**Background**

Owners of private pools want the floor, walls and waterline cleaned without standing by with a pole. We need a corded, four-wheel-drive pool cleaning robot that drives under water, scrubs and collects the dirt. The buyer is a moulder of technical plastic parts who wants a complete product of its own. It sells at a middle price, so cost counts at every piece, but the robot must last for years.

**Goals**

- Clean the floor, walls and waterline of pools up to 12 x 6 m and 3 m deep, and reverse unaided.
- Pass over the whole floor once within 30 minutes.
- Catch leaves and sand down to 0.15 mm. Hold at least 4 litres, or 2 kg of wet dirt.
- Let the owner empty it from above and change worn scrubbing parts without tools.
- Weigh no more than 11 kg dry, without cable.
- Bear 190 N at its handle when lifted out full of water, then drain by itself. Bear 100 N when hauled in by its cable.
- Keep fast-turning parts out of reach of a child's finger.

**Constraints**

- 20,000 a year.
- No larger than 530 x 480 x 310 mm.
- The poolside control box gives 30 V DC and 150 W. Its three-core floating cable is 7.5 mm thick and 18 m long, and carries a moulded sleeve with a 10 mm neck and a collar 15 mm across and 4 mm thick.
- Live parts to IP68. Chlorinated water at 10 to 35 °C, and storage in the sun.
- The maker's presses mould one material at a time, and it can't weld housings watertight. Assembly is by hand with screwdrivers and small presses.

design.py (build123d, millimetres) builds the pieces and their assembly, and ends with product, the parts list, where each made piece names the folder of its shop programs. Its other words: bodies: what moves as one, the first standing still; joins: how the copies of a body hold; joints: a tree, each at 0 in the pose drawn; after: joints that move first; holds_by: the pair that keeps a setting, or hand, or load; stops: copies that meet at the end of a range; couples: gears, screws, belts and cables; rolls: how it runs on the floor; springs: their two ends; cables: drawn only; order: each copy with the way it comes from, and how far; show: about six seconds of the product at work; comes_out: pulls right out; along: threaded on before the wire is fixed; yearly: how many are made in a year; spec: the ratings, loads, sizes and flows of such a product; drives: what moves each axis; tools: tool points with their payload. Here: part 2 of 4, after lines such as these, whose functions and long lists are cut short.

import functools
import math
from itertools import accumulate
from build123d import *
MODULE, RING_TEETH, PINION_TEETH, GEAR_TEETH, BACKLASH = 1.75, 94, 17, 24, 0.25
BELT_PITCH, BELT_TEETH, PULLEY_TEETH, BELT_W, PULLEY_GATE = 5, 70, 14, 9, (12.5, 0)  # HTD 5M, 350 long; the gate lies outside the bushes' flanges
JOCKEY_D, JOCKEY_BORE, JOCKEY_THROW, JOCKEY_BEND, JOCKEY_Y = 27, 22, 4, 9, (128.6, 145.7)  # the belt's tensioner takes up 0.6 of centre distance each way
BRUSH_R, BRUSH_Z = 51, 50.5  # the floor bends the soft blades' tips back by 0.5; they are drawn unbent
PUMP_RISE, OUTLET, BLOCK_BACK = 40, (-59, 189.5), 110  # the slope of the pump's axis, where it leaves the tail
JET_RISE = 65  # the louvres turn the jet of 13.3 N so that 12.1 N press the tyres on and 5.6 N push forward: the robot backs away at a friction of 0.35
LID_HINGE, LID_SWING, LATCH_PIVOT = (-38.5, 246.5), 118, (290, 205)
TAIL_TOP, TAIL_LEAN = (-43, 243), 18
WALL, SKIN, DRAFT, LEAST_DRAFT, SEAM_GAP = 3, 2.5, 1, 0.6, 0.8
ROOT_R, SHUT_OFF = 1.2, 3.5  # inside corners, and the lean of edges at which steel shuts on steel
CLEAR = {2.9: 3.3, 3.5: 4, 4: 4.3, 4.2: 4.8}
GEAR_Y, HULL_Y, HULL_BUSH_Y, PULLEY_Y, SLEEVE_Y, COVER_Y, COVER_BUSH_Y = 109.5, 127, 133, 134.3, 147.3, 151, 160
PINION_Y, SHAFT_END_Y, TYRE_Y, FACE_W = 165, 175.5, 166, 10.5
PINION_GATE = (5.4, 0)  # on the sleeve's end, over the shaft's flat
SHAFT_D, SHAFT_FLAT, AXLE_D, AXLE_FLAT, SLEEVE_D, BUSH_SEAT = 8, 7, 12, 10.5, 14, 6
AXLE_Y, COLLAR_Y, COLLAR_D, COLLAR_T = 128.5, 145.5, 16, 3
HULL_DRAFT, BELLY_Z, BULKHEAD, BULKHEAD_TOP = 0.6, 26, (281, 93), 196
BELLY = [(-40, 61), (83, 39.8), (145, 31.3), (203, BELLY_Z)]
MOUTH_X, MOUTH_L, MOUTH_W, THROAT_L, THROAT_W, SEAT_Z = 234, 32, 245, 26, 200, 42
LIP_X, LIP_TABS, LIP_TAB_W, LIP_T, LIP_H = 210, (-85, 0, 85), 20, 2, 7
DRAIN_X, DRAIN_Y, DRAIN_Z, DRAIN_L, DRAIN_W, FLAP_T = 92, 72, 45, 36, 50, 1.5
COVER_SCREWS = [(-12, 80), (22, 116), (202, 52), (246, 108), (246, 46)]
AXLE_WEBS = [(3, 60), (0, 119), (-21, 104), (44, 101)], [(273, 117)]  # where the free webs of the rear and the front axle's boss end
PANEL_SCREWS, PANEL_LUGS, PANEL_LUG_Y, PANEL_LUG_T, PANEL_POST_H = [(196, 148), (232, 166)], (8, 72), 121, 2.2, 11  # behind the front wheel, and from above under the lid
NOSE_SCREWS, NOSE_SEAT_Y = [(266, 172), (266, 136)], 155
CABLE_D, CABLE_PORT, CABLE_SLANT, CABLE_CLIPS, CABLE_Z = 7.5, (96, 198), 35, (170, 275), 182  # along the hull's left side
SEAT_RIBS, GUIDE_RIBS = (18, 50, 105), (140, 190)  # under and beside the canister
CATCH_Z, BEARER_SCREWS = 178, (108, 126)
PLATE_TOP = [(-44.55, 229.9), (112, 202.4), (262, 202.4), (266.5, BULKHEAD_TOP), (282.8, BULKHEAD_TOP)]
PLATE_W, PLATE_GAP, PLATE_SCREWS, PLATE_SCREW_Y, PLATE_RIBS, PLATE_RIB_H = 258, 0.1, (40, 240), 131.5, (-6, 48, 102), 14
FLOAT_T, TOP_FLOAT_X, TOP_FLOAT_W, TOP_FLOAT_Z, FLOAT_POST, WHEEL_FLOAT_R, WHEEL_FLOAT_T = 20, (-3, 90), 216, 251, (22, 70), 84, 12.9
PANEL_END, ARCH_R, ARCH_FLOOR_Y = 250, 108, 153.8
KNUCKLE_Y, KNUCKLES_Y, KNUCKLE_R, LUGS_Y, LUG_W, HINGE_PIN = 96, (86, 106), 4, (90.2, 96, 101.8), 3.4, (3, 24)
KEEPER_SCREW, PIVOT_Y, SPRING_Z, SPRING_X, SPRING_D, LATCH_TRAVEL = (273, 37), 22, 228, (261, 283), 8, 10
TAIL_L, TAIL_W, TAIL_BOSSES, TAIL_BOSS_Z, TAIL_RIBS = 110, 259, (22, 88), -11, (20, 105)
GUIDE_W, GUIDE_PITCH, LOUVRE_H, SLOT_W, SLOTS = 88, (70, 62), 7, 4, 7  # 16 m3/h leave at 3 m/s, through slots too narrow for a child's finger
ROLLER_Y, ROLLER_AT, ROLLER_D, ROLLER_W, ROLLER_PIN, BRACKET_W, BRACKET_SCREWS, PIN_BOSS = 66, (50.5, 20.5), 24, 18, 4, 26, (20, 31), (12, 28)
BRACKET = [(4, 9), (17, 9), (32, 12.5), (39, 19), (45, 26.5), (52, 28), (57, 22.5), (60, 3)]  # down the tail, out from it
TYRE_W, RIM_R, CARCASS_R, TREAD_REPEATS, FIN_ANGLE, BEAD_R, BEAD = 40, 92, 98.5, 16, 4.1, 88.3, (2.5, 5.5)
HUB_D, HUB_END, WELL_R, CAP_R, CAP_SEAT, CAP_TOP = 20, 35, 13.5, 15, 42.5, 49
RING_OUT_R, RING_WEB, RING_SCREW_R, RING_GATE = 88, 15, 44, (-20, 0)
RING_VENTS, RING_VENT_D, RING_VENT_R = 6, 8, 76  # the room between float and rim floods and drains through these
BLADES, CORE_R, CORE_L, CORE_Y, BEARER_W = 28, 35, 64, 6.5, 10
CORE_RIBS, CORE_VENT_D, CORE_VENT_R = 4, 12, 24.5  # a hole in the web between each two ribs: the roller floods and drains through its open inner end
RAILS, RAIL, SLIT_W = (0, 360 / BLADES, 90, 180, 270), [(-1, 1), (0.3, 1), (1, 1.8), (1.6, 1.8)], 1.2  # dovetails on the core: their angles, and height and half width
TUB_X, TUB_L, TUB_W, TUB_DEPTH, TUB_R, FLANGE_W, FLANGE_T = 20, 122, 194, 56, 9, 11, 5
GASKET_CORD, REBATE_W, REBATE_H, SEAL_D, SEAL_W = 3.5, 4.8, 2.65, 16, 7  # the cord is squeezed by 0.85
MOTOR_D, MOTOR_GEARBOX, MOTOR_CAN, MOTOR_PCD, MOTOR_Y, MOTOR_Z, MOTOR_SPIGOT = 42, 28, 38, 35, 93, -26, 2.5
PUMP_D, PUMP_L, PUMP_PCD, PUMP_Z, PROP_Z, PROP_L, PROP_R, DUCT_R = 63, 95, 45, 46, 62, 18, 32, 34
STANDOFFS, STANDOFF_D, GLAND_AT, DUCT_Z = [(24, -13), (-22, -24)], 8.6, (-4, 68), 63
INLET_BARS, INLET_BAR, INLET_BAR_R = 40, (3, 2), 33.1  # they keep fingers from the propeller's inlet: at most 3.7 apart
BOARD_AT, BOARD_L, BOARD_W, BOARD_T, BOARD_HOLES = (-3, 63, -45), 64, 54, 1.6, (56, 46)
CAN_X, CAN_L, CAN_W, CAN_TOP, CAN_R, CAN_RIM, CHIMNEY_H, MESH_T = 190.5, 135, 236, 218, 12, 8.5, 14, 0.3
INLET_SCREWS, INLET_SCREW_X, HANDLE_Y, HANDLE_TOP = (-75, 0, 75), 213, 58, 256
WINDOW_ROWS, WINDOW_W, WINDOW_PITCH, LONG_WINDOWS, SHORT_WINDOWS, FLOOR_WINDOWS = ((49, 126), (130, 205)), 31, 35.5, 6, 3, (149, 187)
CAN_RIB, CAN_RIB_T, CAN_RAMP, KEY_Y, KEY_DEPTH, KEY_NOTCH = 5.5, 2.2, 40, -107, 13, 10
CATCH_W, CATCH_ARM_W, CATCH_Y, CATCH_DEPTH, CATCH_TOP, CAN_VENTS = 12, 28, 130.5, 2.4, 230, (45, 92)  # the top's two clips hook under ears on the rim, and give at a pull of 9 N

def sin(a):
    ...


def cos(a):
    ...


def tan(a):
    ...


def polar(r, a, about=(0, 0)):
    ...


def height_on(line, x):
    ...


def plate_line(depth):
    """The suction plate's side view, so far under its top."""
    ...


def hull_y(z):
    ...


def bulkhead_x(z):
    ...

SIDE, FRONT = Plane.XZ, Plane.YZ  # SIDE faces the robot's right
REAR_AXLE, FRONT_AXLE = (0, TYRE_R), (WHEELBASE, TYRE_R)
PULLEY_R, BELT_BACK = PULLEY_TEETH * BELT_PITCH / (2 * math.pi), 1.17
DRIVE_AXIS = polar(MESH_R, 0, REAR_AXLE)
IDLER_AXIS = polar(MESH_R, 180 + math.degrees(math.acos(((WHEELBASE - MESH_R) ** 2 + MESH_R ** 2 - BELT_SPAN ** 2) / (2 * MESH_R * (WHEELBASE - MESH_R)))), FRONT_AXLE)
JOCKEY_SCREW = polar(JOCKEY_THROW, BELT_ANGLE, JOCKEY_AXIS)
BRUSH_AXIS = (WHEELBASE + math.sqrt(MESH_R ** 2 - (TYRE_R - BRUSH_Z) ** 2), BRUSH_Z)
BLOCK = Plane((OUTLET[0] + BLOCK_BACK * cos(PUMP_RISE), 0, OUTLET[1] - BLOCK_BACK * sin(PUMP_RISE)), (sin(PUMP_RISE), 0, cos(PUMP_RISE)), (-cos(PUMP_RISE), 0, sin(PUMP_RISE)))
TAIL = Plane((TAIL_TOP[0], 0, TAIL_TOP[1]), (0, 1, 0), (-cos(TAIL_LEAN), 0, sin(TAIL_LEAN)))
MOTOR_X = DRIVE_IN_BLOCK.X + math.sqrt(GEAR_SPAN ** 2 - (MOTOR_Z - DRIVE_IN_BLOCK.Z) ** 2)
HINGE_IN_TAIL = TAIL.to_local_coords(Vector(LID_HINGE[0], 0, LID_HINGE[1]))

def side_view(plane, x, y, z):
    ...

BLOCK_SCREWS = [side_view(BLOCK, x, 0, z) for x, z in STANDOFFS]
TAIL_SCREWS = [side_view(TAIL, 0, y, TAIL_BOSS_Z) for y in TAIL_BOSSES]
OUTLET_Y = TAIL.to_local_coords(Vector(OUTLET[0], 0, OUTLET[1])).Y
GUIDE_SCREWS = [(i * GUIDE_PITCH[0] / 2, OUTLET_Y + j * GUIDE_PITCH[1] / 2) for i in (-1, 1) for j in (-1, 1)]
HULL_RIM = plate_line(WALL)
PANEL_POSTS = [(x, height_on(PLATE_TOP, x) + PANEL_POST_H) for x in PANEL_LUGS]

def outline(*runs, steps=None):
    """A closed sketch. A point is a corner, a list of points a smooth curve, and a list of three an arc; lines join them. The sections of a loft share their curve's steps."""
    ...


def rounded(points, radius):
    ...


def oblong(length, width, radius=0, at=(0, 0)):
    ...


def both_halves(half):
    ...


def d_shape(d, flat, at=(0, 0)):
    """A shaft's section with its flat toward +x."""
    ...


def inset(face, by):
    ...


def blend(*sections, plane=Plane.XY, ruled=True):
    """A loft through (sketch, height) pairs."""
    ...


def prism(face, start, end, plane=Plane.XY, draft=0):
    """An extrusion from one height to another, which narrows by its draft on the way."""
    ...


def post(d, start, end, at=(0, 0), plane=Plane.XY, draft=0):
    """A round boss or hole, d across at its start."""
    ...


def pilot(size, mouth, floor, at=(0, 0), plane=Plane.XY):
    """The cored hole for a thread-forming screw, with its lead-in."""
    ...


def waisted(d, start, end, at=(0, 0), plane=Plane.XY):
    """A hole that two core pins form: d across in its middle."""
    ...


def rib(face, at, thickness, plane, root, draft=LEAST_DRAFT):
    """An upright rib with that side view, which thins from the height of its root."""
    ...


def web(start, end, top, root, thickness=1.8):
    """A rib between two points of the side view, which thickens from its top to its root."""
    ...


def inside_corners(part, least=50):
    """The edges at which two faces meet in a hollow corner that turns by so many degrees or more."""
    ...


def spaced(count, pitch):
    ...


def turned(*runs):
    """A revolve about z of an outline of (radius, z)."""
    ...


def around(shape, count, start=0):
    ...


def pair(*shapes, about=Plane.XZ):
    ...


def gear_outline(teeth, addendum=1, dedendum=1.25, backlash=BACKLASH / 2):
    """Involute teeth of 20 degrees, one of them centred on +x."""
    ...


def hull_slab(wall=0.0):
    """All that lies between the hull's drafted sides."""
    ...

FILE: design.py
def make_latch_spring():
    with BuildPart() as spring:
        with BuildSketch():
            Circle(SPRING_D / 2)
            Circle(SPRING_D / 2 - 0.7, mode=Mode.SUBTRACT)
        extrude(amount=SPRING_X[1] - SPRING_X[0])
    return spring.part


# ---- hull; all but its belly is hidden
@functools.cache
def hull_form(wall=0.0):
    rear = side_view(TAIL, 0, TAIL_L, 0)[0]
    profile = outline((rear - 2, 280), [(rear + 1, 100), (-65.5, 73), BELLY[0]], *BELLY[1:], (259, BELLY_Z), [(261.2, 55), (268, 77), BULKHEAD], (bulkhead_x(280), 280))
    with BuildPart() as form:
        add(prism(inset(profile, wall), -140, 140, SIDE))
        add(hull_slab(wall), mode=Mode.INTERSECT)
    return form.part


def over_hull():
    """All that lies above the hull's rim and behind its seat for the tail, with the slanted notch that the cable is laid into."""
    seat = [side_view(TAIL, 0, y, z) for y, z in ((TAIL_L + PLATE_GAP, 8), (TAIL_L + PLATE_GAP, -SKIN), (16.3, -SKIN))]
    x, z = CABLE_PORT
    across, r = Plane((x, hull_y(z) - WALL / 2, 0), (-sin(CABLE_SLANT), cos(CABLE_SLANT), 0), (cos(CABLE_SLANT), sin(CABLE_SLANT), 0)), CABLE_D / 2 + 0.2
    notch = prism(outline([(-r, z), (0, z - r), (r, z)], (r + 0.2, z + 10), (-r - 0.2, z + 10)), -10, 10, across)
    return prism(outline((-200, seat[0][1]), *seat, (-42, height_on(HULL_RIM, -42)), *HULL_RIM[1:-1], (400, HULL_RIM[-1][1]), (400, 360), (-200, 360)), -260, 260, SIDE).fuse(notch)


def plate_seat(x):
    """The height of the heads of the suction plate's screws."""
    return height_on(PLATE_TOP, x) + 1


def mouth(wall=0.0):
    """The suction funnel in the belly."""
    low, high = oblong(MOUTH_L + 2 * wall, MOUTH_W + 3.6 * wall, 6 + wall, (MOUTH_X, 0)), oblong(THROAT_L + 2 * wall, THROAT_W + 3.6 * wall, 5 + wall, (MOUTH_X, 0))
    return blend((low, BELLY_Z), (high, SEAT_Z))


def drain_seats(wall=0.0):
    with BuildPart() as seat:
        add(prism(oblong(DRAIN_L + 2 + 2 * wall, DRAIN_W + 2 + 2 * wall, 3 + wall, (DRAIN_X, DRAIN_Y)), DRAIN_Z + wall, 30, draft=-2))
        fillet(seat.faces().sort_by(Axis.Z)[-1].edges(), ROOT_R / 2 + wall / 2)
    return pair(seat.part.solid())


DRAIN_SCREWS = [(DRAIN_X + DRAIN_L / 2 - 6, s * DRAIN_Y + k * 15) for s in (-1, 1) for k in (-1, 1)]


@functools.cache
def hull_room():
    rear, side = CAN_X - CAN_L / 2 + 2.6, CAN_W / 2 - 2.4
    with BuildPart() as funnel:
        add([mouth(SKIN), prism(oblong(2 * MOUTH_L, 2 * MOUTH_W, at=(MOUTH_X, 0)), BELLY_Z, BELLY_Z + WALL)])
        fillet(inside_corners(funnel.part, 20), ROOT_R)
    with BuildPart() as room:
        add(hull_form(WALL))
        fillet([edge for edge in room.edges() if abs(edge.center().Y) > 100 and edge.center().Z < 270 or edge.center().Z < SEAT_Z and edge.center().X > MOUTH_X], WALL / 2)
        add(prism(oblong(2 * TAIL_W, 8, at=(0, TAIL_L + PLATE_GAP - 4)), 0, -8, TAIL) & hull_slab(WALL))  # the rear wall ends square under the tail
        add(funnel.part, mode=Mode.SUBTRACT)
        add(drain_seats(WALL), mode=Mode.SUBTRACT)
        fillet(room.edges(Select.NEW), ROOT_R)
        add([post(6.4, DRAIN_Z + 10, DRAIN_Z, at, draft=-DRAFT) for at in DRAIN_SCREWS], mode=Mode.SUBTRACT)
        seat = outline((rear - 18, 30), (rear - 16.5, 76), (rear - 14.5, 76), (rear, SEAT_Z + 6), (rear + 0.1, SEAT_Z), (200, SEAT_Z), (202, 20))
        add(pair(*[rib(seat, y, 2.5, SIDE, BELLY_Z) for y in SEAT_RIBS]), mode=Mode.SUBTRACT)  # the canister's seat, with ramps that catch it 14 aft
        fillet(room.edges(Select.NEW), ROOT_R / 2)
        guide = outline((side, 20), (side + 0.5, 62), (side + 12, 90), (side + 12, 20))
        add(pair(*[rib(guide, x, 2.4, FRONT, BELLY_Z) for x in GUIDE_RIBS]), mode=Mode.SUBTRACT)  # and its guides
        fillet(room.edges(Select.NEW), ROOT_R / 2)
        for x, z in BLOCK_SCREWS:  # the motor block's stand-offs lie on pairs of ribs, which set the spur gears' centres
            ledge = outline((hull_y(SEAT_Z) - WALL - 3.4, SEAT_Z), (hull_y(z) - WALL - 3.4, z), (HULL_Y, z), (HULL_Y, SEAT_Z))
            add(pair(*[rib(ledge, x + k * 2.8, 1.3, FRONT, z) - post(STANDOFF_D + 0.1, -130, -115, (x, z), SIDE) for k in (-1, 1)]), mode=Mode.SUBTRACT)
    return room.part


def with_roots(bosses):
    """The hull's form with these bosses on its right side, each rounded into the wall."""
    form = hull_form().solid()
    for boss in (Part() + bosses).solids():
        form = form.fuse(boss).solid()
        form = form.fillet(ROOT_R, [edge for edge in inside_corners(form) if abs((edge @ 0.5).Y + hull_y((edge @ 0.5).Z)) < 0.01])
    return form


@functools.cache
def make_hull():
    inner = HULL_Y - 1
    with BuildPart() as hull:
        bosses = [post(8.4, COVER_Y - SKIN, inner, at, SIDE, -DRAFT) for at in COVER_SCREWS] + [post(8.4, NOSE_SEAT_Y, inner, at, SIDE, -DRAFT) for at in NOSE_SCREWS]
        bosses += [post(AXLE_D + 6, COLLAR_Y, inner, at, SIDE, -LEAST_DRAFT) for at in (REAR_AXLE, FRONT_AXLE)] + [post(SHAFT_D + 8, HULL_BUSH_Y, inner, at, SIDE, -DRAFT) for at in (DRIVE_AXIS, IDLER_AXIS)]
        (nose_x, high), (_, low) = NOSE_SCREWS
        bosses += [prism(oblong(*size, at=(nose_x, z)), NOSE_SEAT_Y - 2.5, inner, SIDE, -LEAST_DRAFT) for *size, z in ((28, 2.2, high), (28, 2.2, low), (2.2, high - low, (high + low) / 2))]  # webs that carry the handle's load
        bosses += [post(8.4, ARCH_FLOOR_Y - SKIN, inner, at, SIDE, -LEAST_DRAFT) for at in PANEL_SCREWS] + [post(8.2, JOCKEY_Y[1], inner, JOCKEY_SCREW, SIDE, -LEAST_DRAFT)]
        ties = [(REAR_AXLE, at) for at in AXLE_WEBS[0] + COVER_SCREWS[:2]] + [(FRONT_AXLE, at) for at in AXLE_WEBS[1] + COVER_SCREWS[3:]] + [(COVER_SCREWS[4], at) for at in COVER_SCREWS[2:4]]
        bosses += [web(*ends, COLLAR_Y - 1, inner) for ends in ties]  # they spread a wheel's load over the wall and the cover's posts
        add(with_roots(bosses))
        split(bisect_by=SIDE)
        mirror(about=SIDE)
        add(pair(*[prism(oblong(7.4, 20, at=(x, plate_seat(x) - 6)), PLATE_SCREW_Y + 3.7, inner, SIDE, -DRAFT) for x in PLATE_SCREWS]))
        add([prism(oblong(8, 1.6, at=(x, CABLE_Z + k * (CABLE_D / 2 + 0.9))), -hull_y(CABLE_Z) - CABLE_D - 1, -inner, SIDE, -LEAST_DRAFT) for x in CABLE_CLIPS for k in (-1, 1)])  # the cable's clips
        add(prism(outline((280, CATCH_Z), (LATCH_PIVOT[0] - 2.2, CATCH_Z), (LATCH_PIVOT[0] - 2.2, CATCH_Z + 1.2), (280, CATCH_Z + 4.5)), -12, 12, SIDE))  # the latch's catch
        add([hull_room(), over_hull()], mode=Mode.SUBTRACT)
        add([mouth(), *drain_seats()], mode=Mode.SUBTRACT)
        holes = [pilot(4.2, COVER_Y - SKIN, hull_y(z), (x, z), SIDE) for x, z in COVER_SCREWS] + [pilot(4.2, NOSE_SEAT_Y, hull_y(z), (x, z), SIDE) for x, z in NOSE_SCREWS]
        holes += [prism(d_shape(AXLE_D + 0.1, AXLE_FLAT + 0.1, at), AXLE_Y - 0.5, COLLAR_Y, SIDE) for at in (REAR_AXLE, FRONT_AXLE)] + [post(SHAFT_D + 2, 120, 140, at, SIDE) for at in (DRIVE_AXIS, IDLER_AXIS)]
        holes += [pilot(4.2, ARCH_FLOOR_Y - SKIN, hull_y(z), (x, z), SIDE) for x, z in PANEL_SCREWS] + [pilot(4.2, JOCKEY_Y[1], hull_y(JOCKEY_SCREW[1]), JOCKEY_SCREW, SIDE)]
        holes += [post(CLEAR[4.2], 120, 135, at, SIDE) for at in BLOCK_SCREWS] + [post(CLEAR[3.5], 120, 135, at, SIDE) for at in TAIL_SCREWS]
        holes += [pilot(3.5, height_on(HULL_RIM, x - 2), plate_seat(x) - 13.8, (x, PLATE_SCREW_Y)) for x in PLATE_SCREWS]
        add(pair(*holes), mode=Mode.SUBTRACT)
        add(pair(*[post(AXLE_D + 1.3, COLLAR_Y, COLLAR_Y - 0.8, at, SIDE, 45) for at in (REAR_AXLE, FRONT_AXLE)], *[post(SHAFT_D + 3, HULL_BUSH_Y, HULL_BUSH_Y - 0.7, at, SIDE, 45) for at in (DRIVE_AXIS, IDLER_AXIS)]), mode=Mode.SUBTRACT)  # lead-ins
        add([post(CLEAR[3.5], 275, 290, (0, z), FRONT) for z in BEARER_SCREWS], mode=Mode.SUBTRACT)
        add([pilot(2.9, DRAIN_Z, DRAIN_Z + 8.7, at) for at in DRAIN_SCREWS], mode=Mode.SUBTRACT)
        add(pair(*[prism(oblong(18, 10, 2, (DRAIN_X - 4, DRAIN_Y + k * 14)), DRAIN_Z - 1, DRAIN_Z + 5) for k in (-1, 0, 1)]), mode=Mode.SUBTRACT)  # drain slots
        add([prism(oblong(LIP_T + 0.2, LIP_TAB_W + 0.2, at=(LIP_X, y)), BELLY_Z - 1, BELLY_Z + WALL + 1) for y in LIP_TABS], mode=Mode.SUBTRACT)
    return hull.part


def under_plate(depth=0.0):
    """All that lies below the suction plate's top, or so far into it."""
    top = plate_line(depth)
    return prism(outline((-200, top[0][1]), *top, (400, top[-1][1]), (400, 100), (-200, 100)), -260, 260, SIDE)


def well(wall, draft):
    """The canister's well in the suction plate, with the notch for its key."""
    return [prism(plan, CAN_TOP - WALL - PLATE_GAP, 185, draft=draft) for plan in (can_plan(CAN_RIB + 0.4 + wall), key_plan(0.8 + wall))]


def make_suction_plate():
    (rear, _), (front, _), wall = PLATE_TOP[0], PLATE_TOP[-1], hull_y(200) - WALL
    on_top = lambda x: height_on(PLATE_TOP, x)
    with BuildPart() as plate:
        add([prism(oblong(front - rear, PLATE_W, 2, ((front + rear) / 2, 0)), 180, 240), *pair(*[prism(oblong(12, 16, 4, (x, PLATE_SCREW_Y - 3)), 180, 240) for x in PLATE_SCREWS])])
        add(under_plate(), mode=Mode.INTERSECT)
        add([rib(outline(*both_halves([(wall - 8, on_top(x) - 1), (wall - 40, on_top(x) + PLATE_RIB_H)])), x, 1.8, FRONT, on_top(x)) for x in PLATE_RIBS])
        add(pair(*[post(7.6, plate_seat(x), plate_seat(x) - 3, (x, PLATE_SCREW_Y)) for x in PLATE_SCREWS], post(7, on_top(FLOAT_POST[0]) + 18, on_top(FLOAT_POST[0]) - 1, FLOAT_POST, draft=-LEAST_DRAFT)))
        add(pair(*[post(7.4, z, z - PANEL_POST_H - 1.5, (x, PANEL_LUG_Y), draft=-DRAFT) for x, z in PANEL_POSTS]))
        add(well(2, -LEAST_DRAFT))  # the canister's rim shuts on this collar
        add([under_plate(WALL), *well(0, LEAST_DRAFT)], mode=Mode.SUBTRACT)
        add(pair(*[pilot(3.5, z, z - PANEL_POST_H - 0.5, (x, PANEL_LUG_Y)) for x, z in PANEL_POSTS]), mode=Mode.SUBTRACT)
        add(pair(*[post(CLEAR[3.5], 180, 240, (x, PLATE_SCREW_Y)) for x in PLATE_SCREWS], post(3.4, on_top(FLOAT_POST[0]) + 19, on_top(FLOAT_POST[0]) + 1, FLOAT_POST, draft=LEAST_DRAFT)), mode=Mode.SUBTRACT)
        add(pair(*[prism(oblong(24, 2.2, at=(rear, y)), 180, 240) for y in KNUCKLES_Y]), mode=Mode.SUBTRACT)  # the tail's ribs pass here, and the air leaves round them as the robot sinks
    return plate.part


def make_top_float():  # pressed on the suction plate's posts, under the lid
    rear, front = TOP_FLOAT_X
    with BuildPart() as block:
        add(prism(oblong(front - rear, TOP_FLOAT_W, 8, ((front + rear) / 2, 0)), TOP_FLOAT_Z, 200, draft=-DRAFT))
        fillet(block.faces().sort_by(Axis.Z)[-1].edges(), 3)
        add([under_plate(), *float_pockets()], mode=Mode.SUBTRACT)
    return block.part


def float_pockets():
    return [prism(oblong(3, 2 * TOP_FLOAT_W, at=(PLATE_RIBS[1], 0)), height_on(PLATE_TOP, PLATE_RIBS[1]) + PLATE_RIB_H + 0.5, 200, draft=-SHUT_OFF),
            *pair(post(6.4, height_on(PLATE_TOP, FLOAT_POST[0]) + 19, 200, FLOAT_POST, draft=-LEAST_DRAFT))]


def flap_outline():
    return oblong(DRAIN_L, DRAIN_W, 3).cut(*[Face(Wire.make_circle(1.7)).moved(Pos(x - DRAIN_X, y - DRAIN_Y)) for x, y in DRAIN_SCREWS[2:]])


def make_drain_flap():  # lets the water out when the robot is lifted
    with BuildPart() as flap:
        extrude(flap_outline(), amount=FLAP_T, dir=(0, 0, 1))
    return flap.part


def lip_corners():
    tab = [(LIP_TAB_W / 2, 0), (LIP_TAB_W / 2, WALL + 0.1), (LIP_TAB_W / 2 + 0.8, WALL + 0.1), (LIP_TAB_W / 2 - 2, WALL + 6)]
    return [(-MOUTH_W / 2, 0), (-MOUTH_W / 2, -LIP_H), (MOUTH_W / 2, -LIP_H), (MOUTH_W / 2, 0), *[(y + a, b) for y in LIP_TABS[::-1] for a, b in both_halves(tab)]]


def make_suction_lip():  # its barbed tabs are pulled through the belly
    with BuildPart() as lip:
        with BuildSketch():
            Polygon(*lip_corners(), align=None)
        extrude(amount=LIP_T)
    return lip.part


def make_side_float():
    with BuildPart() as block:
        add(prism(rounded([(120, 175), (120, 165), (186, 128), (245, 128), (245, 175)], 4), 0, FLOAT_T, draft=1.5))
        add([post(8.3, 0, FLOAT_T, at) for at in PANEL_SCREWS], mode=Mode.SUBTRACT)
    return block.part


# ---- tail; x across, y down the panel, z out of it
TAIL_BOSS_ENDS = [(hull_y(z - 5) - WALL, y) for y, (_, z) in zip(TAIL_BOSSES, TAIL_SCREWS)]


def tail_boss_room(end, y):
    return prism(oblong(80, 12, at=(end + 28, y)), 0, TAIL_BOSS_Z - 6, draft=DRAFT)


def tail_boss(end, y):
    """A screw boss that lies across the robot, on a web."""
    with BuildPart() as boss:
        add([post(7.4, end, end - 13, (y, TAIL_BOSS_Z), FRONT, -DRAFT), prism(oblong(2, -TAIL_BOSS_Z - 1, at=(y, TAIL_BOSS_Z / 2 - 0.5)), end, end - 13, FRONT, -DRAFT)])
        add(tail_boss_room(end, y), mode=Mode.INTERSECT)
        add(pilot(3.5, end, end - 10.8, (y, TAIL_BOSS_Z), FRONT), mode=Mode.SUBTRACT)
    return boss.part


@functools.cache
def make_tail_panel():
    hy, hz = HINGE_IN_TAIL.Y, HINGE_IN_TAIL.Z
    with BuildPart() as tail:
        with BuildSketch():
            with Locations((0, TAIL_L / 2)):
                RectangleRounded(TAIL_W, TAIL_L, 2)
        extrude(amount=-SKIN)
        add(prism(outline((-1, 1), (3, 1), (-1, -3)), -TAIL_W, TAIL_W, FRONT), mode=Mode.SUBTRACT)  # room for the open lid
        with BuildSketch() as port:  # the flow guide and the propeller come out through this
            with Locations((0, OUTLET_Y)):
                Ellipse(DUCT_R + 3 + ROOT_R, (DUCT_R + 3.4 + ROOT_R) / cos(PUMP_RISE - TAIL_LEAN))
        extrude(port.sketch, amount=-SKIN, mode=Mode.SUBTRACT)
        (top, foot), half = TAIL_RIBS, KNUCKLES_Y[1]
        uprights = [(DUCT_R + 10, top), (ROLLER_Y, top), *[(x, 8) for x in KNUCKLES_Y]]
        ribs = [oblong(1.3, foot - y, at=(x, (y + foot) / 2)) for x, y in uprights] + [oblong(half - uprights[0][0], 1.3, at=((half + uprights[0][0]) / 2, top))]
        add([*pair(*[prism(face, -12, -1, draft=-LEAST_DRAFT) for face in ribs], about=FRONT), prism(oblong(2 * half + 1.3, 1.3, at=(0, foot)), -20, -1, draft=-LEAST_DRAFT)])  # they carry the lid's stop round the port
        add([post(7, -12, -1, at, draft=-DRAFT) for at in GUIDE_SCREWS])
        add([pilot(3.5, 0, -11.2, at) for at in GUIDE_SCREWS], mode=Mode.SUBTRACT)
        knuckle = outline([(hy, hz + KNUCKLE_R), (hy - KNUCKLE_R, hz), (hy, hz - KNUCKLE_R)], (9, hz - KNUCKLE_R + 0.5), (14, -1), (2.5, -0.8))
        add(pair(*[rib(knuckle, y, 4, FRONT, -SKIN, -LEAST_DRAFT) for y in KNUCKLES_Y], about=FRONT))  # the lid's hinge
        add(pair(*[tail_boss(*at) for at in TAIL_BOSS_ENDS], *[post(7, -12, -1, (ROLLER_Y, y), draft=-DRAFT) for y in BRACKET_SCREWS], about=FRONT))
        add(pair(post(HINGE_PIN[0], 70, 120, (hy, hz), FRONT), *[pilot(3.5, 0, -12, (ROLLER_Y, y)) for y in BRACKET_SCREWS], about=FRONT), mode=Mode.SUBTRACT)
    return tail.part


def make_roller_bracket():
    cheeks = [(BRACKET_W / 2, 0), (BRACKET_W / 2 - 0.35, 30), (ROLLER_W / 2 + 1.2, 30), (ROLLER_W / 2 + 0.9, SKIN)]
    with BuildPart() as bracket:
        add(prism(outline((BRACKET[0][0] - 0.2, 0), BRACKET[:4], BRACKET[3], BRACKET[4:7], BRACKET[7], (BRACKET[7][0] + 0.2, 0)), -BRACKET_W, BRACKET_W, FRONT))
        add(prism(outline(*both_halves(cheeks)), 0, -70, SIDE), mode=Mode.INTERSECT)
        fillet(inside_corners(bracket.part), ROOT_R)
        facets = lambda d: outline(*[polar(d / 2, a, ROLLER_AT) for a in range(0, 360, 60)])
        add(pair(blend((facets(PIN_BOSS[0]), BRACKET_W / 2 - 0.5), (facets(PIN_BOSS[0] - 4), PIN_BOSS[1] / 2), plane=FRONT), about=FRONT))  # faceted bosses round the pin
        add([post(ROLLER_PIN, -BRACKET_W, BRACKET_W, ROLLER_AT, FRONT), *[post(CLEAR[3.5], 0, SKIN, (0, y)) for y in BRACKET_SCREWS]], mode=Mode.SUBTRACT)
    return bracket.part


def make_roller():
    r, h = ROLLER_D / 2, ROLLER_W / 2
    half = [(2.2, h), (4.2, h), (4.4, 1), (r - 2.4, 1), (r - 2.2, h - 0.5), (r - 0.8, h - 0.5), (r - 0.2, h - 1.2), (r, 0)]
    with BuildPart() as roller:
        add(turned((2.1, 0), *half, *[(x, -z) for x, z in half[-2::-1]]))
        add([spoke for end in (h - 1.5, 1.5 - h) for spoke in around(prism(oblong(r - 5, 1.2, at=(r / 2 + 1, 0)), 0, end, draft=LEAST_DRAFT), 6)])
    return roller.part


# ---- transmission; z runs outward along each shaft, and flats face +x
def shaft_bore(start, end, snug=12):
    """The bore for a flatted shaft: snug in its middle, with draft beyond. Its lead-ins spare the flat, where the shaft's shoulder bears."""
    section, middle = d_shape(SHAFT_D + 0.03, SHAFT_FLAT + 0.03), (start + end) / 2
    shoulder = prism(oblong(SHAFT_D, 2 * SHAFT_D, at=(SHAFT_FLAT + 0.015, 0)), start, end)
    flares = [prism(section, middle + way * snug / 2, mouth_z, draft=-LEAST_DRAFT) for way, mouth_z in ((-1, start), (1, end)) if end - start > snug + 3]
    return [prism(section, start, end), *flares, *[post(SHAFT_D + 1.3, mouth_z, mouth_z + way * 0.8, draft=45) - shoulder for way, mouth_z in ((1, start), (-1, end))]]


def ring_groove(inner, outer, mouth_z, floor):
    lean = abs(floor - mouth_z) * tan(DRAFT)
    return turned((inner, mouth_z), (outer, mouth_z), (outer - lean, floor), (inner + lean, floor))


def ring_vents():
    return around(post(RING_VENT_D, FACE_W, RING_WEB + SKIN, (RING_VENT_R, 0), draft=-SHUT_OFF), RING_VENTS, 180 / RING_VENTS)


def make_ring_gear():
    with BuildPart() as ring:
        add(turned((79, 0), (RIM_R - 0.6, 0), (RIM_R - 0.6, BEAD[0]), (RING_OUT_R, BEAD[0]), (RING_OUT_R - 0.2, FACE_W + SKIN), (78, FACE_W + SKIN), (75.5, RING_WEB + SKIN), (HUB_D / 2 + 0.3, RING_WEB + SKIN),
                   (HUB_D / 2 + 0.3, RING_WEB), (74, RING_WEB), (76.5, FACE_W), (79, FACE_W)))
        fillet(inside_corners(ring.part), ROOT_R)
        add(prism(gear_outline(RING_TEETH, 1.25, 0.85, -BACKLASH / 2), FACE_W, 0, draft=-LEAST_DRAFT), mode=Mode.SUBTRACT)
        with BuildSketch(Plane.XY.offset(RING_WEB)):
            with PolarLocations(RING_SCREW_R, 3, 60):
                Circle(CLEAR[3.5] / 2)
            with PolarLocations(RING_SCREW_R, 3):
                Circle(20)  # the wheel drains through these
        extrude(amount=SKIN, mode=Mode.SUBTRACT)
        add(ring_vents(), mode=Mode.SUBTRACT)
    return ring.part


def gate_pocket(z, way):
    """In a hub that a pinion is clamped against, this clears the vestige of the pinion's gate."""
    return post(3, z, z + way * 0.7, PINION_GATE, draft=30)


def make_pinion():
    teeth, end = PINION_Y - SLEEVE_Y, SHAFT_END_Y - SLEEVE_Y
    with BuildPart() as pinion:
        add(post(SLEEVE_D - 0.17, 0, teeth, draft=-LEAST_DRAFT))  # the sleeve runs in the cover's bush, with 0.08 of play at the loaded end
        add(prism(gear_outline(PINION_TEETH), teeth, end, draft=LEAST_DRAFT))
        chamfer(pinion.faces().sort_by(Axis.Z)[0].edges(), 0.5)
        add([ring_groove(7, 10, end, teeth + SKIN), *shaft_bore(0, end)], mode=Mode.SUBTRACT)
    return pinion.part


def make_spur_gear():
    rim = MODULE * (GEAR_TEETH / 2 - 1.25) - WALL
    with BuildPart() as gear:
        add(prism(gear_outline(GEAR_TEETH), 0, FACE_W, draft=LEAST_DRAFT))
        add([ring_groove(7, rim, 0, (FACE_W - SKIN) / 2), ring_groove(7, rim, FACE_W, (FACE_W + SKIN) / 2), *shaft_bore(0, FACE_W)], mode=Mode.SUBTRACT)
    return gear.part


def make_pulley():  # the two of a belt have their flanges on opposite sides
    tip, step, length = PULLEY_R - 0.57, 360 / PULLEY_TEETH, SLEEVE_Y - PULLEY_Y  # HTD 5M
    grooves = [[polar(tip, (k + 0.5) * step - 8.8), polar(tip - 2.2, (k + 0.5) * step), polar(tip, (k + 0.5) * step + 8.8)] for k in range(PULLEY_TEETH)]
    teeth = outline(*grooves)
    with BuildPart() as pulley:
        add([post(2 * tip + 7, 0, 1.5), prism(teeth.fillet_2d(0.4, teeth.vertices()), 1.5, length, draft=LEAST_DRAFT)])
        add([*shaft_bore(0, length), gate_pocket(0, 1), gate_pocket(length, -1)], mode=Mode.SUBTRACT)
    return pulley.part


JOCKEY_L = JOCKEY_Y[1] - JOCKEY_Y[0]


def make_jockey_roller():  # runs on the belt's back
    length = JOCKEY_L - 0.3
    with BuildPart() as roller:
        add([post(JOCKEY_D, length / 2, end, draft=LEAST_DRAFT) for end in (0, length)])
        add(waisted(JOCKEY_BORE + 0.1, 0, length), mode=Mode.SUBTRACT)
    return roller.part


def make_jockey_eccentric():  # is turned by its slot until the belt is taut, and clamped on the hull's boss
    with BuildPart() as eccentric:
        add([post(JOCKEY_BORE, JOCKEY_L, 0, draft=LEAST_DRAFT), post(JOCKEY_D, JOCKEY_L, JOCKEY_L + SKIN, draft=DRAFT)])
        chamfer(eccentric.faces().sort_by(Axis.Z)[0].outer_wire().edges(), 0.5)
        add(post(JOCKEY_BORE - 4.4, JOCKEY_L, 0, draft=-LEAST_DRAFT), mode=Mode.SUBTRACT)
        add([post(CLEAR[4.2], JOCKEY_L, JOCKEY_L + SKIN, (JOCKEY_THROW, 0)), prism(oblong(1.6, 7, at=(-JOCKEY_THROW, 0)), JOCKEY_L, JOCKEY_L + SKIN)], mode=Mode.SUBTRACT)
    return eccentric.part


SHAFTS = {  # where each begins, where its flats run, and whether its inner end is tapped too
    "drive": (GEAR_Y + 0.3, [(GEAR_Y + 0.3, GEAR_Y + FACE_W), (PULLEY_Y, SHAFT_END_Y - 0.3)], True),
    "idler": (HULL_BUSH_Y - 9, [(PULLEY_Y, SHAFT_END_Y - 0.3)], False),
    "brush": (0.5, [(CORE_Y, SHAFT_END_Y - 0.3)], False)}
THREAD_DEPTH, DRILL_DEPTH, END_CHAMFER = 12, 15, 0.5


def tapped_hole(size, mouth_z, way):
    core, at = {4: 3.3, 5: 4.2}[size] / 2, lambda depth: mouth_z + way * depth
    return turned((0, at(0)), (size / 2, at(0)), (size / 2, at(THREAD_DEPTH)), (core, at(THREAD_DEPTH)), (core, at(DRILL_DEPTH)), (0, at(DRILL_DEPTH + core / tan(70))))


def plain_shaft(kind):
    start, flats, both = SHAFTS[kind]
    length = SHAFT_END_Y - 0.3 - start
    with BuildPart() as shaft:
        Cylinder(SHAFT_D / 2, length, align=(Align.CENTER, Align.CENTER, Align.MIN))
        chamfer(shaft.edges().filter_by(GeomType.CIRCLE), END_CHAMFER)
        add([prism(oblong(SHAFT_D, SHAFT_D, at=(SHAFT_FLAT, 0)), a - start, b - start) for a, b in flats], mode=Mode.SUBTRACT)
        add([tapped_hole(4, length, -1)] + [tapped_hole(4, 0, 1)] * both, mode=Mode.SUBTRACT)
    return shaft.part


def make_drive_shaft():
    return plain_shaft("drive")


def make_idler_shaft():
    return plain_shaft("idler")

def make_brush_shaft():
    return plain_shaft("brush")


AXLE_L, AXLE_COLLAR = TYRE_Y + HUB_END + 1.3 - AXLE_Y, COLLAR_Y - AXLE_Y


def make_axle():  # its collar is trapped between hull and belt cover
    r, c = AXLE_D / 2 - 0.02, END_CHAMFER
    with BuildPart() as axle:
        add(turned((0, 0), (r - c, 0), (r, c), (r, AXLE_COLLAR), (COLLAR_D / 2, AXLE_COLLAR), (COLLAR_D / 2, AXLE_COLLAR + COLLAR_T), (r, AXLE_COLLAR + COLLAR_T), (r, AXLE_L - c), (r - c, AXLE_L), (0, AXLE_L)))
        add([prism(oblong(AXLE_D, AXLE_D, at=(AXLE_FLAT, 0)), 0, AXLE_COLLAR), tapped_hole(5, AXLE_L, -1)], mode=Mode.SUBTRACT)
    return axle.part


# ---- brushes
def rail_outline(play=0.0):
    return outline(*[(CORE_R + h + play * (h > 1.5), side * (w + play)) for side in (1, -1) for h, w in RAIL[::side]])


def make_brush_core():  # two of these make a roller
    h, lean = CORE_L / 2, CORE_L / 2 * tan(LEAST_DRAFT)
    half = [(0, h), (7, h), (7 + lean, 1.2), (CORE_R - SKIN - lean, 1.2), (CORE_R - SKIN, h - 0.3), (CORE_R - lean - 0.5, h - 0.3), (CORE_R - lean, h - 1)]
    with BuildPart() as core:
        add(turned(*half, (CORE_R, 0), *[(r, -z) for r, z in half[::-1]]))
        add([spoke for end in (-h + 1, h - 1) for spoke in around(prism(oblong(CORE_R - 8, 2.2, at=(CORE_R / 2 + 2.5, 0)), 0, end, draft=LEAST_DRAFT), CORE_RIBS, 180 / CORE_RIBS)])  # ribs
        fillet([edge for edge in inside_corners(core.part) if abs(edge.center().Z) < h - 2], ROOT_R)
        add([prism(rail_outline(), 0, end, draft=LEAST_DRAFT).rotate(Axis.Z, a) for end in (-h + 1, h - 1) for a in RAILS])
        add(shaft_bore(-h, h), mode=Mode.SUBTRACT)
        add([vent for pin in waisted(CORE_VENT_D, -SKIN, SKIN, (CORE_VENT_R, 0)) for vent in around(pin, CORE_RIBS)], mode=Mode.SUBTRACT)
    return core.part


def make_brush_blades():  # a slit strip that is stretched by 2 % and buttoned on the core's rails, so that a worn one peels off in place
    step, root = 360 / BLADES, CORE_R + 3.2
    with BuildPart() as blades:
        add(prism(outline(*[polar(r, k * step + a) for k in range(BLADES) for r, a in ((root, -1.7), (BRUSH_R, -0.7), (BRUSH_R, 0.7), (root, 1.7))]), -CORE_L / 2 + 0.3, CORE_L / 2 - 0.3))
        add([post(2 * CORE_R - 1.8, -CORE_L, CORE_L), *[prism(rail_outline(0.05), -CORE_L, CORE_L).rotate(Axis.Z, a) for a in RAILS]], mode=Mode.SUBTRACT)
        add(prism(oblong(10, SLIT_W, at=(CORE_R, 0)), -CORE_L, CORE_L).rotate(Axis.Z, step / 2), mode=Mode.SUBTRACT)
    return blades.part


def make_brush_end_disc():
    length = SLEEVE_Y - CORE_Y - 2 * CORE_L
    with BuildPart() as disc:
        add(turned((0, 0), (CORE_R + 4, 0), (CORE_R + 3.5, SKIN), (SLEEVE_D / 2 + 2.2, SKIN), (SLEEVE_D / 2 + 1.6, SKIN + 0.6), (SLEEVE_D / 2 + 1.5, length), (0, length)))  # its hub bears on the flange of the cover's bush
        add([*shaft_bore(0, length, 5), gate_pocket(length, -1)], mode=Mode.SUBTRACT)
    return disc.part


def make_brush_bearer():
    x, z = BRUSH_AXIS
    low, high = BEARER_SCREWS[0] - 7, BEARER_SCREWS[1] + 7
    with BuildPart() as bearer:
        add(prism(outline((bulkhead_x(low), low), (290, 88), (x - 6, z - 3), (x + 6, z + 3), (304, 104), (295, high), (bulkhead_x(high), high)), -1.8, 1.8, SIDE))
        add([post(SHAFT_D + 8, 0, s * BEARER_W / 2, BRUSH_AXIS, SIDE, DRAFT) for s in (-1, 1)])
        add([post(8, bulkhead_x(h) + 1, bulkhead_x(h) + 12, (0, h), FRONT) for h in BEARER_SCREWS])
        add([prism(outline((bulkhead_x(low), low), (bulkhead_x(low) + SKIN, low), (bulkhead_x(high) + SKIN, high), (bulkhead_x(high), high)), -BEARER_W / 2, BEARER_W / 2, SIDE)])  # foot
        add([post(SHAFT_D + 2, -BEARER_W, BEARER_W, BRUSH_AXIS, SIDE), *[pilot(3.5, bulkhead_x(h - 3), bulkhead_x(h) + 10.6, (0, h), FRONT) for h in BEARER_SCREWS]], mode=Mode.SUBTRACT)
    return bearer.part


# ---- motor block; z is the pump's axis, y runs across the robot
LID_SCREWS = [(TUB_X + i * (TUB_L / 2 + 6), y) for i in (-1, 1) for y in (-75, -25, 25, 75)] + [(x, j * (TUB_W / 2 + 6)) for j in (-1, 1) for x in (-12, 32, 76)]
MOTOR_SCREWS = [polar(MOTOR_PCD / 2, a, (MOTOR_X, MOTOR_Z)) for a in range(45, 360, 90)]
PUMP_SCREWS = [polar(PUMP_PCD / 2, a) for a in range(45, 360, 90)]
BOARD_SCREWS = [(i * BOARD_HOLES[0] / 2, j * BOARD_HOLES[1] / 2) for i in (-1, 1) for j in (-1, 1)]
MOTOR_SEAT_T, SCREW_FLANGE, RING_CORD = 4.3, 11, 1.5


def tub_plan(grow):
    return oblong(TUB_L + 2 * grow, TUB_W + 2 * grow, TUB_R + grow, (TUB_X, 0))


def tub_form(wall=0.0):
    with BuildPart() as form:
        add(prism(tub_plan(-wall), 0, wall - TUB_DEPTH, draft=DRAFT))
        fillet(form.faces().sort_by(Axis.Z)[0].edges(), 5 - wall)
    return form.part


@functools.cache
def make_motor_tub():
    bx, by, bz = BOARD_AT
    wall, seat = TUB_W / 2 - 2, MOTOR_Y + MOTOR_SEAT_T
    with BuildPart() as tub:
        add([tub_form(), prism(tub_plan(FLANGE_W), 0, -FLANGE_T)])
        fillet(inside_corners(tub.part), ROOT_R)
        add(tub_form(WALL), mode=Mode.SUBTRACT)
        add(prism(tub_plan(REBATE_W - WALL), 0, -REBATE_H), mode=Mode.SUBTRACT)  # the gasket's rebate
        fillet(inside_corners(tub.part), ROOT_R / 2)
        add(pair(post(SEAL_D + 6, MOTOR_Y + MOTOR_SPIGOT + SEAL_W + 1, wall, (MOTOR_X, MOTOR_Z), SIDE, -DRAFT), *[post(SCREW_FLANGE + 0.6, seat, wall, at, SIDE) for at in MOTOR_SCREWS]))
        add(pair(*[prism(oblong(7, TUB_DEPTH - 9, at=(x, -TUB_DEPTH / 2 - 3)), MOTOR_Y, wall, SIDE) for x, _ in MOTOR_SCREWS[:2]]))  # the gear motors bear on these lands, right under their screws
        add(pair(*[post(STANDOFF_D, hull_y(z - 2) - WALL, wall, at, SIDE, -LEAST_DRAFT) for at, (_, z) in zip(STANDOFFS, BLOCK_SCREWS)]))
        add([post(6.4, bz, 1 - TUB_DEPTH, (bx + x, by + y), draft=-DRAFT) for x, y in BOARD_SCREWS])
        add(pair(post(SEAL_D, MOTOR_Y, 110, (MOTOR_X, MOTOR_Z), SIDE), *[post(CLEAR[4], MOTOR_Y, 100, at, SIDE) for at in MOTOR_SCREWS]), mode=Mode.SUBTRACT)
        add(pair(post(SEAL_D + 1, MOTOR_Y + MOTOR_SPIGOT + SEAL_W + 1, MOTOR_Y + MOTOR_SPIGOT + SEAL_W, (MOTOR_X, MOTOR_Z), SIDE, 30)), mode=Mode.SUBTRACT)
        add(pair(*[pilot(4.2, hull_y(z - 2) - WALL, TUB_W / 2, at, SIDE) for at, (_, z) in zip(STANDOFFS, BLOCK_SCREWS)]), mode=Mode.SUBTRACT)
        add([post(CLEAR[3.5], 0, -FLANGE_T, at) for at in LID_SCREWS] + [pilot(2.9, bz, bz - 8.6, (bx + x, by + y)) for x, y in BOARD_SCREWS], mode=Mode.SUBTRACT)
    return tub.part


def make_gasket():  # an O-ring, as it lies in its rebate
    path = tub_plan(REBATE_W / 2 - WALL - 0.2).outer_wire()
    with BuildPart() as gasket:
        with BuildSketch(Plane(path @ 0, z_dir=path % 0)):
            Circle(GASKET_CORD / 2)
        sweep(path=path)
    return gasket.part


def turret(wall=0.0):
    r, top = PUMP_D / 2 + 0.5 + WALL - wall, PUMP_Z + 3.5 * (1 - wall / WALL)
    return turned((0, -wall), (r + 0.8, -wall), (r, top - 2 + 0.6 * wall), (r - 2 + 0.6 * wall, top), (0, top))


@functools.cache
def make_motor_lid():
    top = PUMP_Z + MOTOR_SPIGOT + SEAL_W + 1
    with BuildPart() as lid:
        add([prism(tub_plan(FLANGE_W), 0, WALL), turret(), post(SEAL_D + 6, top, PUMP_Z + 1, draft=-DRAFT)])
        fillet(inside_corners(lid.part), ROOT_R)
        add(prism(tub_plan(-WALL - 0.2), 0, -4.5, draft=3) - prism(tub_plan(-WALL - 2.3), 0, -4.5, draft=-3))  # spigot, the inner wall of the gasket's groove
        add(prism(tub_plan(7.1), 1, 10, draft=DRAFT) - prism(tub_plan(4.9), 1, 10, draft=-DRAFT))  # keeps the gasket squeezed between the screws
        fillet(inside_corners(lid.part), ROOT_R / 2)
        add([post(7.4, 12, 1, at, draft=-DRAFT) for at in LID_SCREWS])
        add([rib(outline((33, 1), (33, 22), (35.5, 22), (52, 4), (52, 1)), 0, 2.2, SIDE, 0).rotate(Axis.Z, a) for a in (45, 180, 315)])  # gussets
        add(around(prism(oblong(*INLET_BAR, at=(INLET_BAR_R, 0)), PUMP_Z + 1, DUCT_Z - 1, draft=LEAST_DRAFT), INLET_BARS, 180 / INLET_BARS))  # the guard round the propeller's inlet
        add([turret(WALL), post(SEAL_D, PUMP_Z, top), post(SEAL_D + 1, top, top - 1, draft=30), post(16.2, 0, WALL, GLAND_AT)], mode=Mode.SUBTRACT)
        add([post(CLEAR[4], PUMP_Z, PUMP_Z + 4, at) for at in PUMP_SCREWS] + [pilot(3.5, 0, 10.4, at) for at in LID_SCREWS], mode=Mode.SUBTRACT)
    return lid.part


def blade(top, bottom, lean=0):
    """A propeller blade between two heights over its helical middle surface: left-handed, of 48 pitch, it drives the water along +z as it turns about +z. Its edges lean outward from that surface."""
    sections = []
    for r, sweep in ((5.5, 52), (14, 46), (24, 42), (PROP_R + 2, 39)):
        rise = 0.36 * PROP_L * (0.8 + 0.2 * (PROP_R - r) / PROP_R)
        edge = lambda h, out: [Vector(*polar(r + out * (r > PROP_R), k * (sweep + math.degrees(out / r)) / 2), PROP_L / 2 - k * rise / 2 + h) for k in range(-2, 3)]
        sections.append([edge(h, abs(h) * tan(lean)) for h in (top, bottom)])
    skin = [[Edge.make_spline(pair_[k], parameters=list(range(5))) for pair_ in sections] for k in (0, 1)]
    wires = [Wire([a, Edge.make_line(a @ 1, b @ 1), b, Edge.make_line(b @ 0, a @ 0)]) for a, b in zip(*skin)]
    ends = [Face.make_surface_from_curves(skin[0][k], skin[1][k]) for k in (0, -1)]
    sides = Shell.make_loft(wires).faces()
    return Solid(Shell([*sides, *ends])).fix()


def make_propeller():
    with BuildPart() as propeller:
        add(around(blade(1.2, -1.2), 3))
        add(post(2 * PROP_R, 0, PROP_L), mode=Mode.INTERSECT)
        add([post(14.5, PROP_L / 2, end, draft=DRAFT) for end in (0, PROP_L)])
        add(shaft_bore(0, PROP_L), mode=Mode.SUBTRACT)
    return propeller.part


def in_block(plane):
    origin, ahead, above = [BLOCK.to_local_coords(plane.from_local_coords(point)) for point in ((0, 0, 0), (1, 0, 0), (0, 0, 1))]
    return Plane(origin, ahead - origin, above - origin)


GUIDE_FACE = in_block(TAIL)
LOUVRES = Plane((0, 0, (LOUVRE_H / 2 - GUIDE_FACE.to_local_coords(Vector()).Z) / cos(PUMP_RISE - TAIL_LEAN)), (0, 1, 0), (sin(JET_RISE - PUMP_RISE), 0, cos(JET_RISE - PUMP_RISE)))  # z runs along the jet
GUIDE_HOLES = [tuple(GUIDE_FACE.from_local_coords((x, y, SKIN / 2)))[:2] for x, y in GUIDE_SCREWS]


def off_tail(start, end):
    """All that lies between two heights over the tail's face."""
    return prism(oblong(400, 400, at=(0, OUTLET_Y)), start, end, GUIDE_FACE)


def louvre_slots(way):
    """The halves of the slots that are drafted from inside (way 1) or from outside (way -1)."""
    r, halves = DUCT_R - 0.8, []
    for y in spaced(SLOTS, SLOT_W + SKIN):
        x, _, z = LOUVRES.from_local_coords((0, y, -y * tan(JET_RISE - TAIL_LEAN)))
        side = Pos(x, 0, z) * Rot(0, -SHUT_OFF, 0) * prism(oblong(10, 2 * r, at=(-5 * way, 0)), -20, 20)
        beside_spine = prism(outline([(r, 1), (0, r), (-r, 1)]), z - 9 * way, z + 9 * way, draft=LEAST_DRAFT) & side
        halves.append(prism(oblong(2 * r, SLOT_W, at=(0, y)), -60, 60, LOUVRES) & beside_spine & off_tail(0, LOUVRE_H))
    return pair(*halves)


def make_flow_guide():  # the propeller's duct, with the louvres that turn the jet; it is screwed to the tail from outside
    with BuildPart() as guide:
        add(turned((DUCT_R + 0.8, DUCT_Z), (DUCT_R + 2, DUCT_Z), (DUCT_R + 2.7, 130), (DUCT_R - 0.7, 130), (DUCT_R, DUCT_Z + 1.5)))
        add(off_tail(SKIN / 2, 60), mode=Mode.SUBTRACT)
        add(prism(oblong(GUIDE_W * cos(PUMP_RISE - TAIL_LEAN), GUIDE_W, 10), 90, 135) & off_tail(0, SKIN))
        add(post(2 * DUCT_R + 3.6, 90, 140, draft=LEAST_DRAFT) & off_tail(SKIN / 2, LOUVRE_H))
        fillet([edge for edge in inside_corners(guide.part) if edge.bounding_box().max.Y > DUCT_R], ROOT_R)  # both sides of the flange
        add([*louvre_slots(1), *louvre_slots(-1), *[post(4.6, 90, 135, at) for at in GUIDE_HOLES]], mode=Mode.SUBTRACT)
    return guide.part


def make_control_board():
    with BuildPart() as board:
        with BuildSketch():
            RectangleRounded(BOARD_L, BOARD_W, 3)
            with Locations(*BOARD_SCREWS):
                Circle(1.6, mode=Mode.SUBTRACT)
            for x, y, poles, series in PLUGS.values():
                with Locations(*[(x + along, y) for along in spaced(poles, PLUG_PITCH[series])]):
                    Circle(PLUG_HOLE[series] / 2, mode=Mode.SUBTRACT)
        extrude(amount=BOARD_T)
    return board.part


# ---- filter canister
def can_plan(grow):
    return oblong(CAN_L + 2 * grow, CAN_W + 2 * grow, CAN_R + grow, (CAN_X, 0))


def can_form(wall=0.0):
    return prism(can_plan(-wall), CAN_TOP, SEAT_Z + wall, draft=DRAFT)


def key_plan(grow):
    """Round the canister's key, which passes only the notch at the well's right rear corner."""
    return oblong(2 * (KEY_DEPTH + grow), KEY_NOTCH + 2 * (grow - 0.8), 1.5 + grow, (CAN_X - CAN_L / 2, KEY_Y))


def can_faces():
    """The front and the right side: plane, distance, and the middles of the columns of windows."""
    return (FRONT, CAN_X + CAN_L / 2, spaced(LONG_WINDOWS, WINDOW_PITCH)), (SIDE, CAN_W / 2, [CAN_X + x for x in spaced(SHORT_WINDOWS, WINDOW_PITCH)])


def can_windows():
    """The cores for the mesh windows of the front and the right side."""
    cores = []
    for plane, face, columns in can_faces():
        for middle in columns:
            for low, high in WINDOW_ROWS:
                cores.append(prism(oblong(WINDOW_W, high - low, 3, (middle, (low + high) / 2)), face - 7, face + 1, plane, -DRAFT))
    return cores


def can_ribs():
    """On the bars between the windows; they bear 4.5 kPa across a clogged mesh with 14 MPa, and run out toward the foot."""
    narrow = lambda z: (CAN_TOP - z) * tan(DRAFT)
    envelope = blend((can_plan(0.3 - narrow(SEAT_Z)), SEAT_Z), (can_plan(CAN_RIB - narrow(SEAT_Z + CAN_RAMP)), SEAT_Z + CAN_RAMP), (can_plan(CAN_RIB), CAN_TOP - 1))
    return [prism(oblong(CAN_RIB_T, 400, at=(middle + WINDOW_PITCH / 2, 100)), face + CAN_RIB + 1, face - 5, plane, -LEAST_DRAFT) & envelope for plane, face, columns in can_faces() for middle in columns[:-1]]


def all_round(shapes):
    """What the front and the right side have, on the back and the left side too."""
    return [*shapes, *[shape.rotate(Axis((CAN_X, 0, 0), (0, 0, 1)), 180) for shape in shapes]]


def chimney(wall=0.0):
    return prism(oblong(THROAT_L + 2 * wall, THROAT_W + 2 * wall, 5 + wall, (MOUTH_X, 0)), SEAT_Z, SEAT_Z + CHIMNEY_H, draft=DRAFT)


@functools.cache
def make_canister():
    rear, key_foot = CAN_X - CAN_L / 2, SEAT_Z + CAN_RAMP + 5
    with BuildPart() as can:
        ears = oblong(CATCH_ARM_W, 2 * CATCH_Y - 0.8, 2, (CAN_X, 0))  # the top's clips catch under these
        add([can_form(), *[prism(plan, CAN_TOP, CAN_TOP - WALL) for plan in (can_plan(CAN_RIM), key_plan(CAN_RIM - CAN_RIB), ears)], *all_round(can_ribs())])
        add(prism(oblong(CAN_RIB_T, CAN_TOP - 1 - key_foot, at=(KEY_Y, (CAN_TOP - 1 + key_foot) / 2)), rear - KEY_DEPTH, rear + 4, FRONT, -LEAST_DRAFT))  # the key
        add(can_form(SKIN), mode=Mode.SUBTRACT)
        add([chimney(2.2), *[post(6.2, SEAT_Z + CHIMNEY_H, SEAT_Z + 1, (INLET_SCREW_X, y), draft=-DRAFT) for y in INLET_SCREWS]])
        add([chimney(), *all_round(can_windows())], mode=Mode.SUBTRACT)
        add([prism(oblong(34, WINDOW_W, 3, (x, y)), SEAT_Z, SEAT_Z + SKIN) for x in FLOOR_WINDOWS for y in spaced(LONG_WINDOWS, WINDOW_PITCH)], mode=Mode.SUBTRACT)
        add([pilot(2.9, SEAT_Z + CHIMNEY_H, SEAT_Z + SKIN, (INLET_SCREW_X, y)) for y in INLET_SCREWS], mode=Mode.SUBTRACT)
    return can.part


def make_filter_mesh():  # a sewn sleeve with a floor, 1,300 cm2; its weave is drawn as a sheet
    with BuildPart() as mesh:
        add(can_form(SKIN))
        add([can_form(SKIN + MESH_T), prism(oblong(200, 300, at=(CAN_X, 0)), CAN_TOP - 6, CAN_TOP + 1), prism(oblong(80, 300, at=(INLET_SCREW_X + 34, 0)), SEAT_Z, SEAT_Z + 6)], mode=Mode.SUBTRACT)
    return mesh.part


def inlet_flap_size():
    start, end = INLET_SCREW_X - 6, MOUTH_X + THROAT_L / 2 + 2
    return end - start, THROAT_W + 6, (start + end) / 2


def make_inlet_flap():  # the flow lifts it; at rest it keeps the dirt in
    length, width, middle = inlet_flap_size()
    with BuildPart() as flap:
        with BuildSketch():
            RectangleRounded(length, width, 4)
            with Locations(*[(INLET_SCREW_X - middle, y) for y in INLET_SCREWS]):
                Circle(1.7, mode=Mode.SUBTRACT)
        extrude(amount=FLAP_T)
    return flap.part


def handle_arch(wall):
    return outline(*both_halves([(HANDLE_Y - wall, CAN_TOP - 0.2 * wall), (50 - 0.9 * wall, HANDLE_TOP - 8 - 0.4 * wall), (40 - 0.4 * wall, HANDLE_TOP - wall)]))


def make_canister_handle():
    foot = CAN_TOP + SKIN
    with BuildPart() as handle:
        add([rib(handle_arch(0), CAN_X, 18, FRONT, CAN_TOP), *pair(post(8.6, foot, foot + 13, (CAN_X, HANDLE_Y), draft=DRAFT))])
        add([prism(handle_arch(3.4), CAN_X - 10, CAN_X + 10, FRONT), prism(can_plan(0), CAN_TOP - 1, foot), *pair(pilot(3.5, foot, foot + 11.2, (CAN_X, HANDLE_Y)))], mode=Mode.SUBTRACT)
    return handle.part


HOOK_TOP = CAN_TOP - WALL - 0.1  # right under the ears on the canister's rim


def hook_windows():
    """The steel that comes down on the clips' hooks: it runs along their arms, and its other three sides shut on the core."""
    def section(rise):
        back, front = CATCH_Y - CATCH_DEPTH - 0.1 - rise * tan(SHUT_OFF), CATCH_Y + rise * tan(LEAST_DRAFT)
        return oblong(CATCH_W + 0.2 + 2 * rise * tan(SHUT_OFF), front - back, at=(CAN_X, (front + back) / 2)), HOOK_TOP + rise

    return pair(blend(section(0), section(20)))


def make_canister_top():
    y, edge = CATCH_Y, CAN_W / 2 + 3.5
    clip = outline((edge - 2.1, CAN_TOP + 1), (edge - 1.9, CATCH_TOP - 1.5), (edge - 0.4, CATCH_TOP), (y + 0.2, CATCH_TOP), (y + 1.6, CATCH_TOP - 1.4), (y + 1.8, HOOK_TOP - 4), (y + 6.5, HOOK_TOP - 9.5), (y + 4.3, HOOK_TOP - 9.5),
                   (y, HOOK_TOP - 4.8), (y - 0.2, CATCH_TOP - 4), (y - 1.7, CATCH_TOP - SKIN), (edge + 1.7, CATCH_TOP - SKIN), (edge + 0.2, CATCH_TOP - 4), (edge + 0.1, CAN_TOP + 1))
    hook = outline((y + 0.5, HOOK_TOP), (y - CATCH_DEPTH, HOOK_TOP), (y - CATCH_DEPTH, HOOK_TOP - 1), (y + 0.5, HOOK_TOP - 4.6))
    with BuildPart() as top:
        add(prism(can_plan(3.5), CAN_TOP, CAN_TOP + SKIN))
        add(prism(can_plan(-SKIN - 0.3), CAN_TOP, CAN_TOP - 5, draft=3) - prism(can_plan(-SKIN - 2.3), CAN_TOP, CAN_TOP - 5, draft=-3))  # the spigot backs the rim all round
        add([prism(oblong(1.8, CAN_W - 18, at=(CAN_X + x, 0)), CAN_TOP, CAN_TOP - 11, draft=DRAFT) for x in spaced(4, 14)])  # ribs from the handle to the catches
        add(pair(rib(clip, CAN_X, CATCH_ARM_W, FRONT, CAN_TOP), prism(hook, CAN_X - CATCH_W / 2, CAN_X + CATCH_W / 2, FRONT)))  # both clips are pulled outward to take the top off
        add([*hook_windows(), *pair(post(CLEAR[3.5], CAN_TOP, CAN_TOP + SKIN, (CAN_X, HANDLE_Y)))], mode=Mode.SUBTRACT)
        add(pair(*[post(5, CAN_TOP, CAN_TOP + SKIN, (CAN_X + k * CAN_VENTS[0], CAN_VENTS[1])) for k in (-1, 1)]), mode=Mode.SUBTRACT)  # the air leaves here as the robot sinks
    return top.part


# ---- bought parts
HEADS = {2.9: (5.5, 2.4), 3.5: (6.6, 2.9), 4: (8, 3.1), 4.2: (8, 3.5), 5: (9.5, 3.7)}  # pan heads: across, high
PLUGS = {"supply": (-12, 19, 3, "VH"), "pump": (-15, -19, 2, "VH"), "right": (3, -19, 2, "XH"), "left": (16, -19, 2, "XH")}  # place on the board, poles, JST series: only the two gear motors' plugs are alike
PLUG_PITCH, PLUG_PIN, PLUG_HOLE, SOCKET_H, PLUG_TOP = {"VH": 3.96, "XH": 2.5}, {"VH": 1.1, "XH": 0.64}, {"VH": 1.7, "XH": 1}, {"VH": 3.2, "XH": 2}, {"VH": 14, "XH": 9.8}
PUMP_TABS, PUMP_TAB_ANGLE = (-30, -38), 225


def make_screw(d, length, tapping=True):
    across, high = HEADS[d]
    tip = [(0.1 * d, -length), (d / 2, 0.8 * d - length)] if tapping else [(0.39 * d, -length), (d / 2, 0.12 * d - length)]
    with BuildPart() as screw:
        add(turned((0, -length), *tip, (d / 2, 0), (across / 2, 0), (across / 2, 0.55 * high), (0.32 * across, high), (0, high)))
        with BuildSketch(Plane.XY.offset(high)):  # cross recess
            Rectangle(0.5 * across, 0.12 * across)
            Rectangle(0.12 * across, 0.5 * across)
        extrude(amount=-0.6 * high, mode=Mode.SUBTRACT)
    return screw.part


def make_sealing_screw(d):  # its flange bears with 13 MPa at 0.5 N m, outside the groove for its O-ring, which is squeezed by a quarter
    with BuildPart() as screw:
        add([make_screw(d, 10, False), turned((d / 2, 0), (SCREW_FLANGE / 2, 0), (SCREW_FLANGE / 2, 1.2), (d, 1.8), (d / 2, 1.8))])
        add(turned((d / 2, -1), (d / 2 + 1.3 * RING_CORD, -1), (d / 2 + 1.3 * RING_CORD, 0.75 * RING_CORD), (d / 2, 0.75 * RING_CORD)), mode=Mode.SUBTRACT)
    return screw.part


def make_sealing_ring(d):
    with BuildPart() as ring:
        with Locations((0, 0, 0.25 * RING_CORD)):
            Torus((d + RING_CORD) / 2 - 0.02, RING_CORD / 2)
    return ring.part
